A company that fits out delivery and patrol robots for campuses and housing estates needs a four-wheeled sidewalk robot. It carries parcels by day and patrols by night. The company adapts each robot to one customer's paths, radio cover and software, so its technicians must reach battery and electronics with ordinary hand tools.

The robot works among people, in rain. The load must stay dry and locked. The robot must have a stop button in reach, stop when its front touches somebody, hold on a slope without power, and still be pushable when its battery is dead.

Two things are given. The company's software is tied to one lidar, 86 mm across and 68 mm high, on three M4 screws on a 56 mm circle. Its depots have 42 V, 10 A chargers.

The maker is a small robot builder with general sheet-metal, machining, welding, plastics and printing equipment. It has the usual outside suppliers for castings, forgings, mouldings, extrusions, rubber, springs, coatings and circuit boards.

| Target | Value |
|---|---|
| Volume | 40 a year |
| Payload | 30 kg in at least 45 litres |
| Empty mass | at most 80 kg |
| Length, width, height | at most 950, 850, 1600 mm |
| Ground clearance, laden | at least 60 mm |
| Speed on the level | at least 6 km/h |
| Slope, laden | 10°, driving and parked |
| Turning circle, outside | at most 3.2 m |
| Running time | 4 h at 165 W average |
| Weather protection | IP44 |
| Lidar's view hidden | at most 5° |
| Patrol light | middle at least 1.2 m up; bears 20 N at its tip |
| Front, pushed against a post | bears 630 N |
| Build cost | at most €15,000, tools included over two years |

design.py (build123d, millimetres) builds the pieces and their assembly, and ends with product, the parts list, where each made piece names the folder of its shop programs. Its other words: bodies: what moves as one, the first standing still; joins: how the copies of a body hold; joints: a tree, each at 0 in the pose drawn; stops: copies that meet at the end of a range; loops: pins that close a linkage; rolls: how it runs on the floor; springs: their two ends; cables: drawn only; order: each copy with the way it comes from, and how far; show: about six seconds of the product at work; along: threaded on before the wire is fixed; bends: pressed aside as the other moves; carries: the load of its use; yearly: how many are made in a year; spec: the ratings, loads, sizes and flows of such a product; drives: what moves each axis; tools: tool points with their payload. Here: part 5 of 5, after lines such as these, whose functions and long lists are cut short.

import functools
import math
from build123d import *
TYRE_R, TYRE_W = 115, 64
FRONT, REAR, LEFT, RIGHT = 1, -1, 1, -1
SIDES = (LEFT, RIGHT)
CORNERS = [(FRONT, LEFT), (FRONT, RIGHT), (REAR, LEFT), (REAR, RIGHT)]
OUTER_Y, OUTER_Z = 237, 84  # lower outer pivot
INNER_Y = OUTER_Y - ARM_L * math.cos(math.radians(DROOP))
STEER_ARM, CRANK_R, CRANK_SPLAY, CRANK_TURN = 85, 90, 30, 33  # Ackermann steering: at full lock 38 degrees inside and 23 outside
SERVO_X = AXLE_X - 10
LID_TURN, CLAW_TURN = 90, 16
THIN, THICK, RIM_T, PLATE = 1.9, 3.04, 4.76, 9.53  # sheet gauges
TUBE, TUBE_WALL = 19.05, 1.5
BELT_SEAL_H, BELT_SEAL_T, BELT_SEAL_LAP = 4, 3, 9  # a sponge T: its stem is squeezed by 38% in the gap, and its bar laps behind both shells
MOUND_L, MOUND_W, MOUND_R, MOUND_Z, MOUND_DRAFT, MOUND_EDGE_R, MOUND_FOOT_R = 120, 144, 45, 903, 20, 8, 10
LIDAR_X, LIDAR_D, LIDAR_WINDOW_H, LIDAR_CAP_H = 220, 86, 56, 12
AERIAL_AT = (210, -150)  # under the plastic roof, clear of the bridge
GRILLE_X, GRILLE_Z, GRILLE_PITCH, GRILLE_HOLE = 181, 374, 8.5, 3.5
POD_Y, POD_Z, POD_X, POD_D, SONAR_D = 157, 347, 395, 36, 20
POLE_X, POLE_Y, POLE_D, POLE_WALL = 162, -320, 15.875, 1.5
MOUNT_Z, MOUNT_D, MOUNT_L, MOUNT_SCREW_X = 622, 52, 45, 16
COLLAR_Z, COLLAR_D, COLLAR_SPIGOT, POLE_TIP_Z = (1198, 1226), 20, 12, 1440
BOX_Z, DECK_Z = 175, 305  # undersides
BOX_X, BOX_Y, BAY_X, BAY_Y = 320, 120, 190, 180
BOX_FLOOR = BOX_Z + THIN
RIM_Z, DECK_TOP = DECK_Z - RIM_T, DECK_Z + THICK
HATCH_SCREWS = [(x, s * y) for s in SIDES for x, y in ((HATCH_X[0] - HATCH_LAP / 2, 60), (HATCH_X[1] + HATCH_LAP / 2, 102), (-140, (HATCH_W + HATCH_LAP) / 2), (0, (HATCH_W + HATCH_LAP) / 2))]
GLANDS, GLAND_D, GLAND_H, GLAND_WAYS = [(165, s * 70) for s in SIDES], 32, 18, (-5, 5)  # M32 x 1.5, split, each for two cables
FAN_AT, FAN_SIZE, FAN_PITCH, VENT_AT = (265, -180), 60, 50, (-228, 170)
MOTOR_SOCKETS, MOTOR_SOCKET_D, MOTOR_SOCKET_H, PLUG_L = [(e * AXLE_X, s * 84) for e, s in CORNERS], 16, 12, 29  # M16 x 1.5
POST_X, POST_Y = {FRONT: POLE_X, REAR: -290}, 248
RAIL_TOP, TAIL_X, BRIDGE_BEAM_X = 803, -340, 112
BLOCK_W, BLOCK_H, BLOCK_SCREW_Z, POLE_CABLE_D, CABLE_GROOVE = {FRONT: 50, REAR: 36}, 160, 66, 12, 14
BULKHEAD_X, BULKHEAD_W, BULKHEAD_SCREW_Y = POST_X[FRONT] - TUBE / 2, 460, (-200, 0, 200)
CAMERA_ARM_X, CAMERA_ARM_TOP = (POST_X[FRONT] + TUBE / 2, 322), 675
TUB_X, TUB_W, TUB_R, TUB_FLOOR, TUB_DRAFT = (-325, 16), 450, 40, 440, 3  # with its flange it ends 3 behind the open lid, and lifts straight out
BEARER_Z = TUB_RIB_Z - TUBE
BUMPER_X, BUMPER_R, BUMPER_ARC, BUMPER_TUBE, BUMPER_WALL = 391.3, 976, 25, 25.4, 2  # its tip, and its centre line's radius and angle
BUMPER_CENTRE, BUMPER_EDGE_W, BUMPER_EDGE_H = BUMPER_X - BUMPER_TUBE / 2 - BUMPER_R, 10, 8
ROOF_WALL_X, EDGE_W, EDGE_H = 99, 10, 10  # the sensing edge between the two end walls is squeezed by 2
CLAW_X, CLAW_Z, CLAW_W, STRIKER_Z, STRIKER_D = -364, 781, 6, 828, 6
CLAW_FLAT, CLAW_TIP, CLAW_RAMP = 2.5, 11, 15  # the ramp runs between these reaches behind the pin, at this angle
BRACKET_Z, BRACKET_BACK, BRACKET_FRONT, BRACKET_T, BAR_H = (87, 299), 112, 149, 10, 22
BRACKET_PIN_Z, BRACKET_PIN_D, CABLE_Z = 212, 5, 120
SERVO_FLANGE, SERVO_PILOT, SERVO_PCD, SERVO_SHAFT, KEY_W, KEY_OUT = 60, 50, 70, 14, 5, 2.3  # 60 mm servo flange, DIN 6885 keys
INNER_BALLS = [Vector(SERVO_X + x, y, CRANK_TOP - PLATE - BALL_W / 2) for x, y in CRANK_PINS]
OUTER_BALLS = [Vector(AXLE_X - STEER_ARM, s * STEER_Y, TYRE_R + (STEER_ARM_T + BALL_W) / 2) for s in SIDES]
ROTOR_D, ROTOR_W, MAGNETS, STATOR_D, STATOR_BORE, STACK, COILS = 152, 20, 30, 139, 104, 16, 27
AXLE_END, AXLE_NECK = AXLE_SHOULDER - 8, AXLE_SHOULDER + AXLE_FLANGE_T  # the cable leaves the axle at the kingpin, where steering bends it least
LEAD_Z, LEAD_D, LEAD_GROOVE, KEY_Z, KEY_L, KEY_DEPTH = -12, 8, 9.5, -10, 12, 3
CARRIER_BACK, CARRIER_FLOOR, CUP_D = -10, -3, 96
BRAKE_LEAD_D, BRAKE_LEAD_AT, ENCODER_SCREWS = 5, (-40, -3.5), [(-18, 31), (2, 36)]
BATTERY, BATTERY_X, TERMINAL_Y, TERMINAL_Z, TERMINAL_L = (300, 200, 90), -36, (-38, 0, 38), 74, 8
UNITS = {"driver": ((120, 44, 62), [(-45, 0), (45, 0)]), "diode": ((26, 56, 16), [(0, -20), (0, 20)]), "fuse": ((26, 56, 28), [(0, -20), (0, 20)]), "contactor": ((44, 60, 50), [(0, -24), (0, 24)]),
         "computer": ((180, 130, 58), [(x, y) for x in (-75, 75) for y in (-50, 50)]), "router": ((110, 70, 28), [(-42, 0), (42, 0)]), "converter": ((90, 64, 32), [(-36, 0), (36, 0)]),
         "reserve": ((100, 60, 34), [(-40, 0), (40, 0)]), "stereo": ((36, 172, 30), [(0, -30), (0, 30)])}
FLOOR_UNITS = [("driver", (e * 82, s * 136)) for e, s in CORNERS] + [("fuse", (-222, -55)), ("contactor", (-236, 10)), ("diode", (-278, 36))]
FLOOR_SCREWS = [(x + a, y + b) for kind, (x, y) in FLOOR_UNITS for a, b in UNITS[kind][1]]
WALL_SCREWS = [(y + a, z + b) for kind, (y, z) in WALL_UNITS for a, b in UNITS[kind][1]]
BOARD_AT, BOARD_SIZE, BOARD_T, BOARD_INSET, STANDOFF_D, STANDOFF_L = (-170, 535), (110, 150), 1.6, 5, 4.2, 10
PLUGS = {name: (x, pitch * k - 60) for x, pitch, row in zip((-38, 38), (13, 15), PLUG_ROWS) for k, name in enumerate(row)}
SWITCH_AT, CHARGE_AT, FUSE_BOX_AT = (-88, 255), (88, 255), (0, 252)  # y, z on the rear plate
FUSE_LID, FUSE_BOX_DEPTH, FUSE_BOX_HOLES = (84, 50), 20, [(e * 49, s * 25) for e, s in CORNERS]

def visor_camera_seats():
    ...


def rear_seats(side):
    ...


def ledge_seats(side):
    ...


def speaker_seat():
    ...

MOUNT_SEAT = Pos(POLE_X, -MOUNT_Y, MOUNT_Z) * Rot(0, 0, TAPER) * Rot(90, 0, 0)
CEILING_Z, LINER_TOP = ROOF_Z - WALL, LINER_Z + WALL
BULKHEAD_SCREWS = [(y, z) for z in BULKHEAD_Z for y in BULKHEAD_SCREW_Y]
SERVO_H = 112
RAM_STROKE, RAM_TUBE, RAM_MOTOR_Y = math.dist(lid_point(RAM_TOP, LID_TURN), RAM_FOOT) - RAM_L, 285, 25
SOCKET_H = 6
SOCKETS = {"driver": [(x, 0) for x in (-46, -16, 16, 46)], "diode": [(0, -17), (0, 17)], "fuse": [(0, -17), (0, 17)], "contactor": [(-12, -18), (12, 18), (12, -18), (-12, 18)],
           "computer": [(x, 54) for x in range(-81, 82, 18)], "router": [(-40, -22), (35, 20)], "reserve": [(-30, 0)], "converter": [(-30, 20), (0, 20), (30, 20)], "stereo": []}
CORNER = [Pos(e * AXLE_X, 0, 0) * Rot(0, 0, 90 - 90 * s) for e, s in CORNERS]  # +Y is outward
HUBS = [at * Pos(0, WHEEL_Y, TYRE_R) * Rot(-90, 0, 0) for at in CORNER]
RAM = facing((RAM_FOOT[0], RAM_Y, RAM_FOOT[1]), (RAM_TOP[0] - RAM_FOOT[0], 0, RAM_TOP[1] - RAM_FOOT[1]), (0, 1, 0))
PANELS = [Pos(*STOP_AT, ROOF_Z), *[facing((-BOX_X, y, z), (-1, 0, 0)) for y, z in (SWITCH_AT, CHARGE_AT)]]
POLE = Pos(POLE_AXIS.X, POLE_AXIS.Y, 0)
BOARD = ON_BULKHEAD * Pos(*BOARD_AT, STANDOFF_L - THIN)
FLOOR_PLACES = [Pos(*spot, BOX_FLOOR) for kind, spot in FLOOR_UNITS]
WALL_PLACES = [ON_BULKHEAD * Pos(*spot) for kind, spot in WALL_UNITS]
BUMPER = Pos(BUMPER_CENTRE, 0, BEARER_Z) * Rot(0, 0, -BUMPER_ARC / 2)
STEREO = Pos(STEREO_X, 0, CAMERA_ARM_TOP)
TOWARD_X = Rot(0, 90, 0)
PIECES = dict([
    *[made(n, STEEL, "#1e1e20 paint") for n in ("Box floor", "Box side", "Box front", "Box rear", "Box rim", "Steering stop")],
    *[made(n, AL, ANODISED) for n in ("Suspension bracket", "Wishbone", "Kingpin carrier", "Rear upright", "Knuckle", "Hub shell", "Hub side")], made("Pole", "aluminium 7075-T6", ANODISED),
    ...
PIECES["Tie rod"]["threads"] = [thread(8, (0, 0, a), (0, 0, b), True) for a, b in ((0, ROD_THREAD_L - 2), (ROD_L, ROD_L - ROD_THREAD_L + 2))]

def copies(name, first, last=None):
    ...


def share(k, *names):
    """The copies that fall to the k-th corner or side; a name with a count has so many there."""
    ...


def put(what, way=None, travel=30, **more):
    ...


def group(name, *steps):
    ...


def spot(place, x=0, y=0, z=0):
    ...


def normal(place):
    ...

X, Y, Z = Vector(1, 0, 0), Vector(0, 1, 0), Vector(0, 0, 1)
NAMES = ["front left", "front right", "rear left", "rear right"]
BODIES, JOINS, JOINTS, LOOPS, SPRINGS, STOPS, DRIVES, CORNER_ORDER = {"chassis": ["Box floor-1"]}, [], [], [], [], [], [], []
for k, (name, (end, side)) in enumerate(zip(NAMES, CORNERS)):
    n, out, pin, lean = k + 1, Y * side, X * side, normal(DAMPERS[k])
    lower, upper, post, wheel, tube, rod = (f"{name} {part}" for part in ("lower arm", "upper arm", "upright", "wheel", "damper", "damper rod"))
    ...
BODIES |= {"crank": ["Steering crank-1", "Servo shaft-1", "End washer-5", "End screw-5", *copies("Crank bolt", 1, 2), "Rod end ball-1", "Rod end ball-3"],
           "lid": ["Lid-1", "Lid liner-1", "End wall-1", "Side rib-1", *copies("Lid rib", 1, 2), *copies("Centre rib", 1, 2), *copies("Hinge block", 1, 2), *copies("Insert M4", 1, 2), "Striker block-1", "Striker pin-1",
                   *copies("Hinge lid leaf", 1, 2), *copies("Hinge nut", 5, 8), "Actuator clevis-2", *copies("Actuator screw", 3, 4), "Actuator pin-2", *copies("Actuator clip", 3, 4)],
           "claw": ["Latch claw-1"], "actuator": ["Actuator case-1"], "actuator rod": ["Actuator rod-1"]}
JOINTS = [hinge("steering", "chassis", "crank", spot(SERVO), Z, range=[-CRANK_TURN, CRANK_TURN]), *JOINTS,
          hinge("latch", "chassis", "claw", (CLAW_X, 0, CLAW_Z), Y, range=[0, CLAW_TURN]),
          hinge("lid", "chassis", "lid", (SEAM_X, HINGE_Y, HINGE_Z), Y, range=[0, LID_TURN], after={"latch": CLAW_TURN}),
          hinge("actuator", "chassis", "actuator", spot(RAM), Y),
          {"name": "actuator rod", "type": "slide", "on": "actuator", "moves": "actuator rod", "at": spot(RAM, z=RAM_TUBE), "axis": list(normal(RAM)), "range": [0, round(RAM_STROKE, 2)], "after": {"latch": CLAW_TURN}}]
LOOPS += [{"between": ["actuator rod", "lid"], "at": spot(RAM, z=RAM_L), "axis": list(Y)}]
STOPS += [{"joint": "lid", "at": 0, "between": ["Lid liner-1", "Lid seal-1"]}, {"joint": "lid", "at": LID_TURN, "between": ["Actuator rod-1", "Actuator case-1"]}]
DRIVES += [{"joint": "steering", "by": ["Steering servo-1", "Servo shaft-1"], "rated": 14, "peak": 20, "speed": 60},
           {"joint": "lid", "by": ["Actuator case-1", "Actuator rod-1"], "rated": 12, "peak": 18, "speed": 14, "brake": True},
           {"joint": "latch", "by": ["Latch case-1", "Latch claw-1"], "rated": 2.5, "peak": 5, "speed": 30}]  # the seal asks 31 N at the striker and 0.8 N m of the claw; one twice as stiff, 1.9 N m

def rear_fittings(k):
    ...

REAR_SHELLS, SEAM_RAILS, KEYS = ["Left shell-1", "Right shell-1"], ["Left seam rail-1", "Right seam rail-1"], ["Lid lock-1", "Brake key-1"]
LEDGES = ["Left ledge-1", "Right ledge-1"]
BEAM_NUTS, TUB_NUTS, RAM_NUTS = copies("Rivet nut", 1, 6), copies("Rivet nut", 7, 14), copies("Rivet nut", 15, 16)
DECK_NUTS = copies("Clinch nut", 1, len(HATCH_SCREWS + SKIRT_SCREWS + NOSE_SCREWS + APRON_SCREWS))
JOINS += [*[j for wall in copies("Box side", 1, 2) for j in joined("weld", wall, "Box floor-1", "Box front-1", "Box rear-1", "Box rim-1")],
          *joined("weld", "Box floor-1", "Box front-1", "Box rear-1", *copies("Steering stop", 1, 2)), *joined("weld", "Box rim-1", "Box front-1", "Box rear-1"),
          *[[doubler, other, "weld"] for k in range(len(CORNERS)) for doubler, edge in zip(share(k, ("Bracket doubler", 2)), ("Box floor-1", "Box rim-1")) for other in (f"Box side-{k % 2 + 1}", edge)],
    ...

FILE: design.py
def order():
    """For service, the fuses are behind their own lid on the rear plate. With the lid open on its actuator, six screws free the tub, which lifts straight out;
    bulkhead, shell screws and battery hatch then lie open from above. A wheel comes off with its plug."""
    mount, from_bay, from_belt = normal(MOUNT_SEAT), [list(-X * 160), list(Z * 520)], [list(-Z * 70), list(-Y * 90)]
    return [
        put("Box floor-1"), put(copies("Steering stop", 1, 2), -Z), put(copies("Box side", 1, 2), Z), put(["Box front-1", "Box rear-1"], Z, 140),
        *[put(share(k, ("Bracket doubler", 2)), path=[list(-Y * s * 10), list(Z * 140)]) for k, (e, s) in enumerate(CORNERS)], put("Box rim-1", Z),
        put(copies("Drain valve", 1, 2), path=[list(Z * 20)]), put(copies("Motor socket", 1, 4), -Z), put(copies("Socket nut", 1, 4), Z, 150), *CORNER_ORDER,
        put(["Steering servo-1", "Servo shaft-1"], Z, 170), put(copies("Servo screw", 1, 4), -Z, 180), put("Steering crank-1", -Z, 180), put("End washer-5", -Z, 170), put("End screw-5", -Z, 170),
        *[step for k in (0, 1) for way in [(OUTER_BALLS[k] - INNER_BALLS[k]).normalized()] for step in (
            group(f"tie rod {k + 1}", put(f"Tie rod-{k + 1}"), put(f"Rod nut-{2 * k + 1}", -way), put(f"Rod nut-{2 * k + 2}", way),
                  put([f"Rod end-{2 * k + 1}", f"Rod end ball-{2 * k + 1}"], -way), put([f"Rod end-{2 * k + 2}", f"Rod end ball-{2 * k + 2}"], way)),
            put(f"@tie rod {k + 1}", path=[list(-X * 120), list(-Z * 180)]))],
        put(copies("Crank bolt", 1, 2), -Z, 170), put(copies("Knuckle bolt", 1, 2), Z, 220), put(copies("Knuckle nut", 1, 2), -Z, 120),
        put(["Main switch-1", "Charge socket-1"], -X, 45), *[put(f"Panel nut-{k + 2}", path=[list(X * 45), list(Y * s * 20), list(Z * 90)]) for k, s in enumerate(SIDES)],
        put("Fuse box-1", path=[list(X * 45), list(Z * 100)]), put(copies("Fuse box screw", 1, 4), -X),
        put([*copies("Motor controller", 1, 4), "Fuse holder-1", "Contactor-1", "Charge diode-1"], Z, 150), put(copies("Floor screw", 1, len(FLOOR_SCREWS)), -Z, 30),
        put("Battery-1", Z, 150), put(copies("Battery screw", 1, 4), -Z),
        group("frame", put("Bulkhead beam-1"), put("Post-1", Y), put("Post-2", -Y), put("Bulkhead beam-2", X), put(copies("Camera arm", 1, 2), X), put(copies("Tub bearer", 1, 2), -X), put("Cross beam-1", -X),
              put("Post-3", Y), put("Post-4", -Y), put([*copies("Post foot", 1, 2), "Outrigger-1"], -Z), put("Side rail-1", Y), put("Side rail-2", -Y), put(copies("Top rail", 1, 2), Z),
              put(["Cross beam-2", "Cross beam-3", "Latch beam-1"], Z), put("Gutter-1", Y, 600), put("Bridge web-1", Z), put("Roof bridge-1", Z, 90),
              put(copies("Bumper strut", 1, 2), X), put("Bumper bar-1", X), put("Bumper edge-1", X), put(BEAM_NUTS, -X), put(TUB_NUTS + RAM_NUTS, Z), put("Lidar grommet-1", Z)),
        group("deck", put("Deck-1"), put(DECK_NUTS[:len(HATCH_SCREWS)], -Z), put(DECK_NUTS[len(HATCH_SCREWS):], Z), put(["Hatch gasket-1", "Vent filter-1"], Z),
              put(copies("Gland", 1, 2), Z), put(copies("Gland nut", 1, 2), -Z), put("Fan-1", Z), put(copies("Fan screw", 1, 2), -Z),
              put("@frame", Z), put(copies("Foot screw", 1, 8), -Z)),
        put("@deck", Z), put(copies("Deck screw", 1, 8) + copies("Outrigger screw", 1, 2), Z, 30), put("Hatch-1", path=[list(Z * 20), list(-X * 600)]), put(copies("Hatch screw", 1, len(HATCH_SCREWS)), Z, 15),
        put(["Latch case-1", "Latch claw-1"], -X), put(copies("Latch screw", 1, 2), path=[list(X * 40), list(Z * 120)]),
        put("Stereo camera-1", Z), put(copies("Camera screw", 1, 2), -Z),
        *[group(f"ledge {k + 1}", put(LEDGES[k]), *[put(copy, -normal(at)) for copy, at in zip(share(k, ("Ledge insert", 2)), ledge_seats(side))]) for k, side in enumerate(SIDES)],
        group("nose", put("Front lower shell-1"), put(copies("Drain mesh", 1, 2), Z), put("@ledge 1", X, 60), put("@ledge 2", X, 60), put(["Left pod-1", "Right pod-1"], X, 60),
              *[put(f"Ledge screw-{n + 1}", -normal(at), 30) for n, at in enumerate(ledge_seats(LEFT) + ledge_seats(RIGHT))],
              put(copies("Ultrasonic sensor", 1, 2), X, 50), put("Speaker-1", path=[list(Y * 10), list(Z * 90)]), put(copies("Seam seal", 1, 2), -X), put("Front belt seal-1", Z)),
        group("tail", put("Rear lower shell-1"), put(copies("Drain mesh", 3, 6), Z), put(copies("Side pocket", 1, 2), Z, 60), put("Rear belt seal-1", Z)),
        put("@nose", X, 330), put(copies("Shell screw", 7, 10), -Z, 20), put("Apron-1", X, 80), put(copies("Shell screw", 11, 14), -Z, 130),
        *[group(block[:-2].lower() + f" {k % 2 + 1}", put(block), put(share(k, ("Insert M5", 2)), -Y * SIDES[k % 2])) for k, block in enumerate(copies("Front block", 1, 2) + copies("Rear block", 1, 2) + SEAM_RAILS)],
        group("visor", put("Visor-1"), put("Camera pane-1", -X, 110), *[put(f"Camera-{n + 1}", normal(at), 40) for n, at in enumerate(visor_camera_seats())]),
        group("front shell", put("Front shell-1"), put("@visor", -X, 300), put("Visor trim-1", X, 130), put("Eaves seal-1", Z), put("@front block 1", -X, 110), put("@front block 2", -X, 110),
              put("Pole mount-1", mount), put(copies("Mount screw", 1, 2), path=[list(-mount * 50), list(-X * 110)]), put("Pole socket-1", Z, 200)),
        group("rear shell", put("Left shell-1"), put("Joining strip-1", X, 520), put("Right shell-1", -Y), put("@rear block 1", X, 420), put("@rear block 2", X, 420),
              put("@left seam rail 1", path=[list(-Y * 30), list(X * 60)]), put("@right seam rail 2", path=[list(Y * 30), list(X * 60)]),
              *[put(copy, normal(at), 40) for k, side in enumerate(SIDES) for copy, at in zip([*rear_fittings(k), KEYS[k]], rear_seats(side))],
              *[put(f"Panel nut-{k + 4}", -normal(rear_seats(side)[3]), 40) for k, side in enumerate(SIDES)]),
        put("@front shell", X, 330), put("@rear shell", -X, 520),
        *[put(share(k, ("Post screw", 2)), path=[list(-Y * s * 60), list(-X * e * 120), list(Z * 440)]) for k, (e, s) in enumerate(CORNERS)],
        *[put(share(k, ("Seam screw", 2)), path=[list(-Y * s * 80), list(Z * 440)]) for k, s in enumerate(SIDES)],
        group("roof", put("Roof-1"), put("End wall-2", -X), put("Sensing edge-1", -X), put("Aerial-1", -Z, 80), put("Stop button-1", Z, 60), put("Panel nut-1", -Z, 80)),
        put("Lidar riser-1", Z), put("@roof", Z, 110), put(["Lidar-1", "Lidar cap-1"], Z), put(copies("Lidar screw", 1, 3), path=[list(-Z * 165), list(-X * 260), list(Z * 300)]),
        put(copies("Hinge roof leaf", 1, 2), Z, 130), put(copies("Hinge nut", 1, 4), path=[list(-Z * 130), list(-X * 180), list(Z * 300)]),
        group("bulkhead", put("Bulkhead-1"), put(copies("Standoff", 1, 6), X), put(["Computer-1", "Router-1", "Converter 24 V-1", "Converter 12 V-1", "Reserve pack-1"], -X, 70),
              put(copies("Wall screw", 1, len(WALL_SCREWS)), X), put("Safety board-1", -X, 70), put(copies("Board screw", 1, 6), -X, 70)),
        put("@bulkhead", path=from_bay), put(copies("Bulkhead screw", 1, len(BULKHEAD_SCREWS)), path=from_bay),
        put("Actuator clevis-1", Z, 400), put(copies("Actuator screw", 1, 2), Z, 400), put("Sill-1", path=[list(Z * 2), list(-X * 15), list(Z * 190)]), put(copies("Sill screw", 1, 2), Z, 190),
        group("tub", put("Cargo tub-1"), put(copies("Tub rib", 1, 2), -Z)), put("@tub", Z, 580), put(copies("Tub screw", 1, 6), Z, 190), put("Lid seal-1", Z, 190),
        group("side rib", put("Side rib-1"), put(copies("Insert M4", 1, 2), -Z)),
        group("striker", put("Striker block-1"), put("Striker pin-1", Y, 50)),
        group("lid", put("Lid liner-1"), put("End wall-1", Z), put(copies("Lid rib", 1, 2), Z, 60), put("@side rib", Z, 60), put(copies("Hinge block", 1, 2), Z, 60), put("@striker", Z, 60),
              put(copies("Centre rib", 1, 2), Z, 60), put("Lid-1", Z, 80), put(copies("Hinge lid leaf", 1, 2), Z), put(copies("Hinge nut", 5, 8), -Z, 70),
              put("Actuator clevis-2", -Z), put(copies("Actuator screw", 3, 4), -Z, 40), put(["Actuator case-1", "Actuator rod-1"], -Z), put("Actuator pin-2", Y), put(copies("Actuator clip", 3, 4), X, 12)),
        put("@lid", path=[list(-X * CLAW_FLAT), list(Z * 3 - X * 12.5), list(Z * 520)]), put(copies("Hinge pin", 1, 2), -Y, 100),
        group("foot pin", put("Actuator pin-1"), put("Actuator clip-1", -X, 12)), put("@foot pin", path=[list(Y * 30), *from_belt]), put("Actuator clip-2", path=[list(-X * 12), *from_belt]),
        put("@tail", path=[list(-Z * (BELT_SEAL_LAP + 1)), list(-X * 480)]),
        put("Left skirt-1", path=[list(-Z * 3), list(Y * 15), list(X * 120), list(Y * 160)]), put("Right skirt-1", path=[list(-Z * 3), list(-Y * 15), list(X * 120), list(-Y * 160)]),
        put(copies("Shell screw", 1, 6), -Z, 20),
        group("pole", put("Pole-1"), put("Pole collar-1", Z), put("LED stick-1", Z), put("Diffuser-1", Z, 220), put("Pole tip-1", Z)),
        put("@pole", Z, 350), put("Pole screw-1", X),
    ]


def cable(d, *way, finish="black rubber"):
    """A cable through points of the chassis, or (body, point); its corners are rounded to over three diameters."""
    bodies, points = zip(*[(p[0], Vector(p[1])) if isinstance(tuple(p)[0], str) else ("chassis", Vector(p)) for p in way])
    ways = [(b - a).normalized() for a, b in zip(points, points[1:])]
    through = [(bodies[0], points[0], ways[0])]
    for body, p, u, v in zip(bodies[1:], points[1:], ways, ways[1:]):
        back = 3.2 * d * math.tan(math.radians(u.get_angle(v)) / 2)
        through += [(body, p - u * back, u), (body, p + v * back, v)] if back > 0.5 else [(body, p, (u + v).normalized())]
    through += [(bodies[-1], points[-1], ways[-1])]
    return {"d": d, "finish": finish, "through": [[body, [round(v, 2) for v in p], [round(v, 4) for v in u]] for body, p, u in through]}


def lead(place, x, y, z, out):
    """Leaves a face along the place's Z."""
    return [spot(place, x, y, z), spot(place, x, y, z + out)]


def socket(place, kind, n, out):
    return lead(place, *SOCKETS[kind][n], UNITS[kind][0][2] + SOCKET_H, out)


def cables():
    computer, router, volts24, volts12, reserve = WALL_PLACES
    under, over = DECK_TOP + 14, CAMERA_ARM_TOP + 20  # along the deck, and over the bulkhead
    (gx, gy), lane = GLANDS[0], BATTERY[1] / 2 + 8  # in the box, cables run beside the battery and leave it free to be lifted out
    terminal_x, terminal_z, panel_x, fuses_x = BATTERY_X - BATTERY[0] / 2 - TERMINAL_L, BOX_FLOOR + TERMINAL_Z, 30 - BOX_X, THIN + FUSE_BOX_DEPTH - BOX_X
    servo_x, servo_z, left, right = SERVO_X - SERVO_FLANGE / 2 - 8, BOX_FLOOR + SERVO_H - 14, rear_seats(LEFT), rear_seats(RIGHT)
    plus, minus, charge = [(terminal_x, y, terminal_z) for y in TERMINAL_Y]
    red, black, grey, blue = (f"{colour} rubber" for colour in ("red", "black", "grey", "blue"))

    def floor(n, k, z):
        kind = FLOOR_UNITS[n][0]
        return socket(FLOOR_PLACES[n], kind, k, z - BOX_FLOOR - UNITS[kind][0][2] - SOCKET_H)

    def driver(k, n, z):
        """Sockets count from the motor's end."""
        return floor(k, 3 - n if CORNERS[k][0] == FRONT else n, z)

    def fused(y, z, side, height):
        """From the fuse box into the lane on one side."""
        return [(fuses_x, y, z), (fuses_x + 22, y, z), (-BAY_X - 18, side * lane, height), (30 - BAY_X, side * lane, height)]

    def board(name, out):
        return lead(BOARD, *PLUGS[name], BOARD_T, out)

    def port(n, out=18):
        return socket(computer, "computer", n, out)[::-1]

    def from_front(n):
        """Over the bulkhead and down to one of the computer's ports."""
        y = port(n)[0][1]
        return [(BULKHEAD_X + 30, y, over), (BULKHEAD_X - 70, y, over), *port(n, 20)]

    def to_gland(start, y, way):
        """Down between computer and bearer, and through the left gland."""
        x = start[-1][0]
        return [*start, (x, y, start[-1][2] - 30), (x, y, BEARER_Z - 34), (gx, gy + way, under + 28)]

    def from_below(name, y, out):
        """Under the bulkhead and up to the board."""
        end = board(name, out)[::-1]
        return [(end[0][0], y, under + 36), (end[0][0], y, end[0][2] - 30), *end]

    def aft(start, y):
        """Down to the deck, and back beside the hatch."""
        x = start[-1][0]
        return [*start, (x, y, TUB_FLOOR), (x, y, under), (TAIL_X, y, under), (TAIL_X, y, under + 60)]

    def rise(place, depth):
        end = lead(place, 0, 0, -depth, -22)
        return [(*end[1][:2], end[1][2] - 60), *end[::-1]]

    found = [
        cable(6, plus, *floor(4, 1, terminal_z)[::-1], finish=red),
        cable(6, *floor(4, 0, SWITCH_AT[1] + 5), (panel_x + 22, SWITCH_AT[0], SWITCH_AT[1] + 5), (panel_x, SWITCH_AT[0], SWITCH_AT[1] + 5), finish=red),
        cable(6, (panel_x, SWITCH_AT[0], SWITCH_AT[1] - 5), (panel_x + 20, SWITCH_AT[0], SWITCH_AT[1] - 5), *floor(5, 0, terminal_z + 6)[::-1], finish=red),
        cable(6, *floor(5, 2, 272), (fuses_x, 2, 272), finish=red),
        cable(5, *floor(5, 3, 258), (fuses_x, 16, 258), finish=red),
        cable(6, minus, (terminal_x - 14, 0, terminal_z), (terminal_x - 36, 8, terminal_z - 4), (fuses_x, 8, terminal_z - 4)),
        cable(5, (panel_x, *CHARGE_AT), (panel_x + 22, *CHARGE_AT), *floor(6, 1, 232)[::-1]),
        cable(5, *floor(6, 0, 234), (fuses_x, 19, 234)),
        cable(5, (fuses_x, 37, terminal_z - 4), charge),
        *[cable(6, *fused(s * 36, 272, s, 292), (30, s * lane, 292), *driver(k, 1, 292)[::-1]) for k, s in enumerate(SIDES)],
        *[cable(6, *fused(s * 26, 268, s, 282), *driver(k + 2, 1, 282)[::-1]) for k, s in enumerate(SIDES)],
        cable(5, *fused(-36, 232, RIGHT, 236), (BAY_X - 60, -lane, 236), (servo_x - 45, -10, servo_z), (servo_x, -10, servo_z)),
        *[cable(5, *fused(y, 242, RIGHT, z), (gx - 30, -lane, z), (gx, way - gy, z), (gx, way - gy, under + 28), (end[0][0], end[0][1], BEARER_Z - 24), *end, finish=finish)
          for y, z, way, finish in ((-34, 252, GLAND_WAYS[0], red), (-24, 260, GLAND_WAYS[1], black)) for end in [lead(volts24, 30 - 0.6 * way, 20, UNITS["converter"][0][2] + SOCKET_H, 20)[::-1]]],
        cable(5, *socket(volts24, "converter", 1, 20), *socket(volts12, "converter", 1, 20)[::-1], finish=red),
        cable(4, *socket(volts24, "converter", 0, 16), (98, -105, 566), (98, 105, 566), *board("supply", 43)[::-1]),
        cable(4, *socket(reserve, "reserve", 0, 20), (104, -105, 573), (104, 105, 573), *board("reserve", 37)[::-1]),
        cable(4, *socket(volts12, "converter", 0, 42), *port(9, 16)),
        cable(5, *to_gland(board("drives", 20), 114, GLAND_WAYS[0]), (gx, gy + GLAND_WAYS[0], 278), *driver(0, 2, 278)[::-1], finish=grey),
        *[cable(4, *driver(a, 3, 264), *driver(b, 3, 264)[::-1], finish=grey) for a, b in ((0, 2), (3, 1))],
        cable(4, *driver(2, 2, 272), (30 - BAY_X, lane, 272), (terminal_x - 12, lane - 10, 272), (terminal_x - 12, 10 - lane, 272), (30 - BAY_X, -lane, 272), *driver(3, 2, 272)[::-1], finish=grey),
        cable(4, *driver(1, 2, 282), (BAY_X - 60, -lane, 282), (servo_x - 50, 10, servo_z + 7), (servo_x - 16, 10, servo_z), (servo_x, 10, servo_z), finish=grey),
        cable(3, *driver(2, 2, 262), (30 - BAY_X, lane, 262), (terminal_x - 14, lane - 10, 262), (terminal_x - 14, 43, terminal_z), (terminal_x, 43, terminal_z), finish=grey),
        cable(5, *to_gland(board("contactor", 28), 124, GLAND_WAYS[1]), (gx, gy + GLAND_WAYS[1], 252), (gx - 30, lane, 252), (-BAY_X - 18, lane, 252), *floor(5, 1, 262)[::-1]),
        cable(4, *board("computer", 68), *port(0, 14), finish=grey),
        cable(4, *socket(router, "router", 0, 44), *port(6, 14), finish=blue),
        cable(5, (*AERIAL_AT, CEILING_Z - 14), (*AERIAL_AT, over + 16), (BULKHEAD_X - 56, -36, over + 10), *socket(router, "router", 1, 20)[::-1]),
        cable(5, (LIDAR_X, 0, MOUND_Z - 14), (LIDAR_X, 0, over + 6), *from_front(4), finish=blue),
        cable(4, spot(STEREO, -18, -9, 20), *from_front(5)),
        *[cable(4, *lead(at, 0, 0, -26, -24), *from_front(n)) for at, n in zip(visor_camera_seats(), (1, 8))],
        cable(3, *lead(speaker_seat(), 0, 0, -20, -12), (gx + 40, -POST_Y + 30, GRILLE_Z + 20), (gx + 40, -90, over - 20), *from_front(7)),
        cable(4, *lead(PANELS[0], 0, 0, -40, -130), (BULKHEAD_X - 32, 208, over), *board("stop", 20)[::-1], finish="yellow rubber"),
        cable(2.5, (ROOF_WALL_X - 3, 293, LINER_TOP), (ROOF_WALL_X - 3, 280, LINER_TOP - 9), (BRIDGE_BEAM_X + 18, 275, LINER_TOP - 9), (BRIDGE_BEAM_X + 18, 275, over + 40), (BULKHEAD_X - 40, 220, over), *board("edge", 28)[::-1]),
        *[cable(4, *lead(Pos(POD_X, s * POD_Y, POD_Z) * TOWARD_X, 0, 0, -24, -40), (gx + 50, y, under + 36), *from_below(name, y, out)) for s, name, y, out in ((LEFT, "left sonar", 216, 28), (RIGHT, "right sonar", 208, 22))],
        cable(2.5, *[spot(BUMPER * Rot(0, 0, BUMPER_ARC), BUMPER_R + (BUMPER_TUBE + BUMPER_EDGE_H) / 2, out) for out in (0, 12)], (gx + 50, 232, under + 36), *from_below("bumper", 232, 34)),
        cable(3, (FAN_AT[0], FAN_AT[1] + FAN_SIZE / 2, under), (FAN_AT[0], 224, under), *from_below("fan", 224, 16)),
        cable(3, *board("pole", 34), (106, 200, over - 30), (106, -200, over - 30), (116, -POST_Y - TUBE / 2 - CABLE_GROOVE / 2, MOUNT_Z), (POLE_X, -POST_Y - TUBE / 2 - CABLE_GROOVE / 2, MOUNT_Z), spot(POLE, z=MOUNT_Z), spot(POLE, z=COLLAR_Z[1])),
        *[cable(4, *aft(start, y), *rise(at, depth)) for start, y, at, depth in (
            (board("right lamp", 26), 174, right[0], 18), (board("left lamp", 32), 180, left[0], 18), (board("rear right sonar", 50), 186, right[1], 24), (board("rear left sonar", 56), 192, left[1], 24),
            (board("key", 62), 198, right[3], 30), ([*port(2, 14)[::-1], (72, 120, 500)], 204, left[2], 26), ([*port(3, 19)[::-1], (67, 120, 490)], 210, right[2], 26))],
        cable(4, *aft(board("latch", 14), 168), (CLAW_X, 22, CLAW_Z - 120), (CLAW_X, 22, CLAW_Z - 28)),
        cable(4, *lead(left[3], 0, 0, -30, -20), (CLAW_X, -22, CLAW_Z - 90), (CLAW_X, -22, CLAW_Z - 28), finish=grey),
        cable(4, *board("lid", 36), (105, 104, 470), (105, 104, BEARER_Z - 24), (BULKHEAD_X - 10, 60, BEARER_Z - 24), (BULKHEAD_X - 10, -200, BEARER_Z - 24), (-70, -236, BEARER_Z - 24), (-70, -240, 540),
              ("actuator", spot(RAM, 0, RAM_MOTOR_Y + 40, 90)), ("actuator", spot(RAM, 0, RAM_MOTOR_Y + 12.5, 90))),
    ]
    for k, (name, (end, side)) in enumerate(zip(NAMES, CORNERS)):
        stub, hub, (x, y), run = f"{name} {'knuckle' if end == FRONT else 'upright'}", HUBS[k], MOTOR_SOCKETS[k], -STACK / 2 - 1.2
        found += [cable(8, (x, y, BOX_Z + MOTOR_SOCKET_H), (x, y, 274), *driver(k, 0, 274)[::-1]),
                  cable(8, (x, y, BOX_Z - PLUG_L), (x, y, CABLE_Z), spot(CORNER[k], 0, BRACKET_FRONT - 14, CABLE_Z), (f"{name} lower arm", spot(CORNER[k], 18, INNER_Y + 36, CABLE_Z)),
                        (f"{name} upright", spot(CORNER[k], 0, OUTER_Y - 27, TYRE_R)), (f"{name} upright", spot(CORNER[k], 0, OUTER_Y, TYRE_R)), (stub, spot(hub, z=AXLE_END)), (stub, spot(hub, z=-32)))]
        # Three phases of 1.5 mm2, the encoder's lead and the brake's.
        cores = [*[(2.2, (x, y), [(-11, y, LEAD_Z + 1.4), (-22, y + 1.2, run), (-STATOR_D / 2 + 13, y + 1.2, run)]) for x, y in ((2.2, -2.2), (3, 0), (2.2, 2.2))],
                 (2.6, (0, 1.4), [(-21, 1.4, LEAD_Z - 1), (-20, 24, CARRIER_BACK - BOARD_T)]), (2.2, (0, -1.4), [(-11, -1.4, LEAD_Z - 1.5), (BRAKE_LEAD_AT[0], BRAKE_LEAD_AT[1], LEAD_Z), (*BRAKE_LEAD_AT, CARRIER_FLOOR)])]
        found += [cable(d, *[(stub, spot(hub, *p)) for p in ((*at, -32), (*at, rest[0][2]), *rest)]) for d, at, rest in cores]
    return found

# Rails and their loads, in the order of the cables:
# 36 V, 60 A: battery > main fuse > main switch > contactor > fuse box > four motor controllers (25 A fuses; 30 A peak each, 45 A in all) and the steering servo (7.5 A fuse).
#   The fuse box's other pole returns all of it to the battery.
#   Each controller has one 8 mm cable through the floor's socket, bracket and hollow axle: three phases of 1.5 mm2 to the stator, 5 V and signals to the encoder, and 24 V to the brake, halved once it has lifted.
# 42 V, 10 A: charge socket > ideal diode, which keeps its pins dead > 15 A fuse > the battery's BMS.
# 36 V, 7 A, ahead of the contactor: 10 A fuse > both converters.
# 24 V, 4 A: safety board > contactor coil, the controllers' enable inputs (in their CAN cable), lid actuator, latch, the lid's and the bumper's safety edges, four ultrasonic sensors, rear lamps, pole light, fan and the reserve pack's charger.
#   CAN joins board, computer, drives, servo, BMS, lid, latch and ultrasonic sensors; each of the board's eight bus plugs has a TVS array.
#   The board's plugs differ in series or pin count wherever their pin-outs differ.
# 12 V, 10 A: computer > lidar, router with its aerial, stereo camera, four cameras and loudspeaker.
# The stop button has two channels: one contact feeds contactor coil, enable inputs and lid actuator, the other holds on the transistor that returns coil and enable inputs.
#   The board reads each on a divider of its own, and compares both with the contactor's mirror contact. Pressed, it cuts wheels, steering and lid, and the brakes close. Computer and radio stay on.
# Each safety edge has an analogue input: 2.5 V sound, 0 V pressed, 5 V cut. The lid's edge reverses the lid; the bumper's drops the controllers' enable inputs.
# 24 V, 2.5 A: reserve pack > brake key > the controllers' release inputs. It needs no battery, main switch or software; the key's other contact drops the contactor, and the robot can be pushed for 25 minutes.
# The lid lock's Bowden cable opens the latch without power.
# Cables are tied to adhesive mounts every 100 mm, and the motor's cores are potted in the axle's cross hole and the carrier's groove; ties, inner plugs and potting are left out
LEVEL = {f"{name} suspension": 0 for name in NAMES}
product = {
    "name": "Sidewalk delivery and patrol robot",
    "yearly": 40,
    "pieces": PIECES,
    "bodies": BODIES,
    "joins": JOINS,
    "joints": JOINTS,
    "loops": LOOPS,
    "stops": STOPS,
    "springs": SPRINGS,
    "bends": [[f"Bump stop-{n}", f"Damper body-{n}"] for n in range(1, 5)],
    "drives": DRIVES,
    "tools": [{"on": "Cargo tub-1", "at": [sum(TUB_X) / 2, 0, TUB_FLOOR + 150], "payload_kg": 30}],
    "rolls": {"along": [1, 0, 0], "wheels": [[f"{name} wheel", f"Tyre-{k + 1}"] for k, name in enumerate(NAMES)]},
    "carries": [{"on": ["Cargo tub-1"], "newtons": 300}],
    "cables": cables() if __name__ == "__main__" else [],
    "order": order() if __name__ == "__main__" else [],
    "show": [{"move": {"roll": 600, **LEVEL}, "seconds": 1.5}, *[{"move": {"steering": turn, **LEVEL}, "seconds": t} for turn, t in ((CRANK_TURN, 0.6), (-CRANK_TURN, 1), (0, 0.5))],
             {"move": {**LEVEL, "front right suspension": 12, "rear left suspension": 12}, "seconds": 0.4}, {"move": LEVEL, "seconds": 0.4},
             {"move": {"latch": CLAW_TURN}, "light": True, "seconds": 0.3}, {"move": {"lid": LID_TURN}, "seconds": 1.2}, {"move": {"lid": 0}, "seconds": 1}, {"move": {"latch": 0}, "seconds": 0.3}],
    "spec": {"size": [844, 717, POLE_TIP_Z], "grams": 76000, "volts": 36, "watts": 165, "ip": 44, "run_hours": 4,
             "loads": [{"on": "Bumper bar-1", "newtons": 630, "way": [-1, 0, 0]}]},  # all four wheels push against a post at peak torque
}
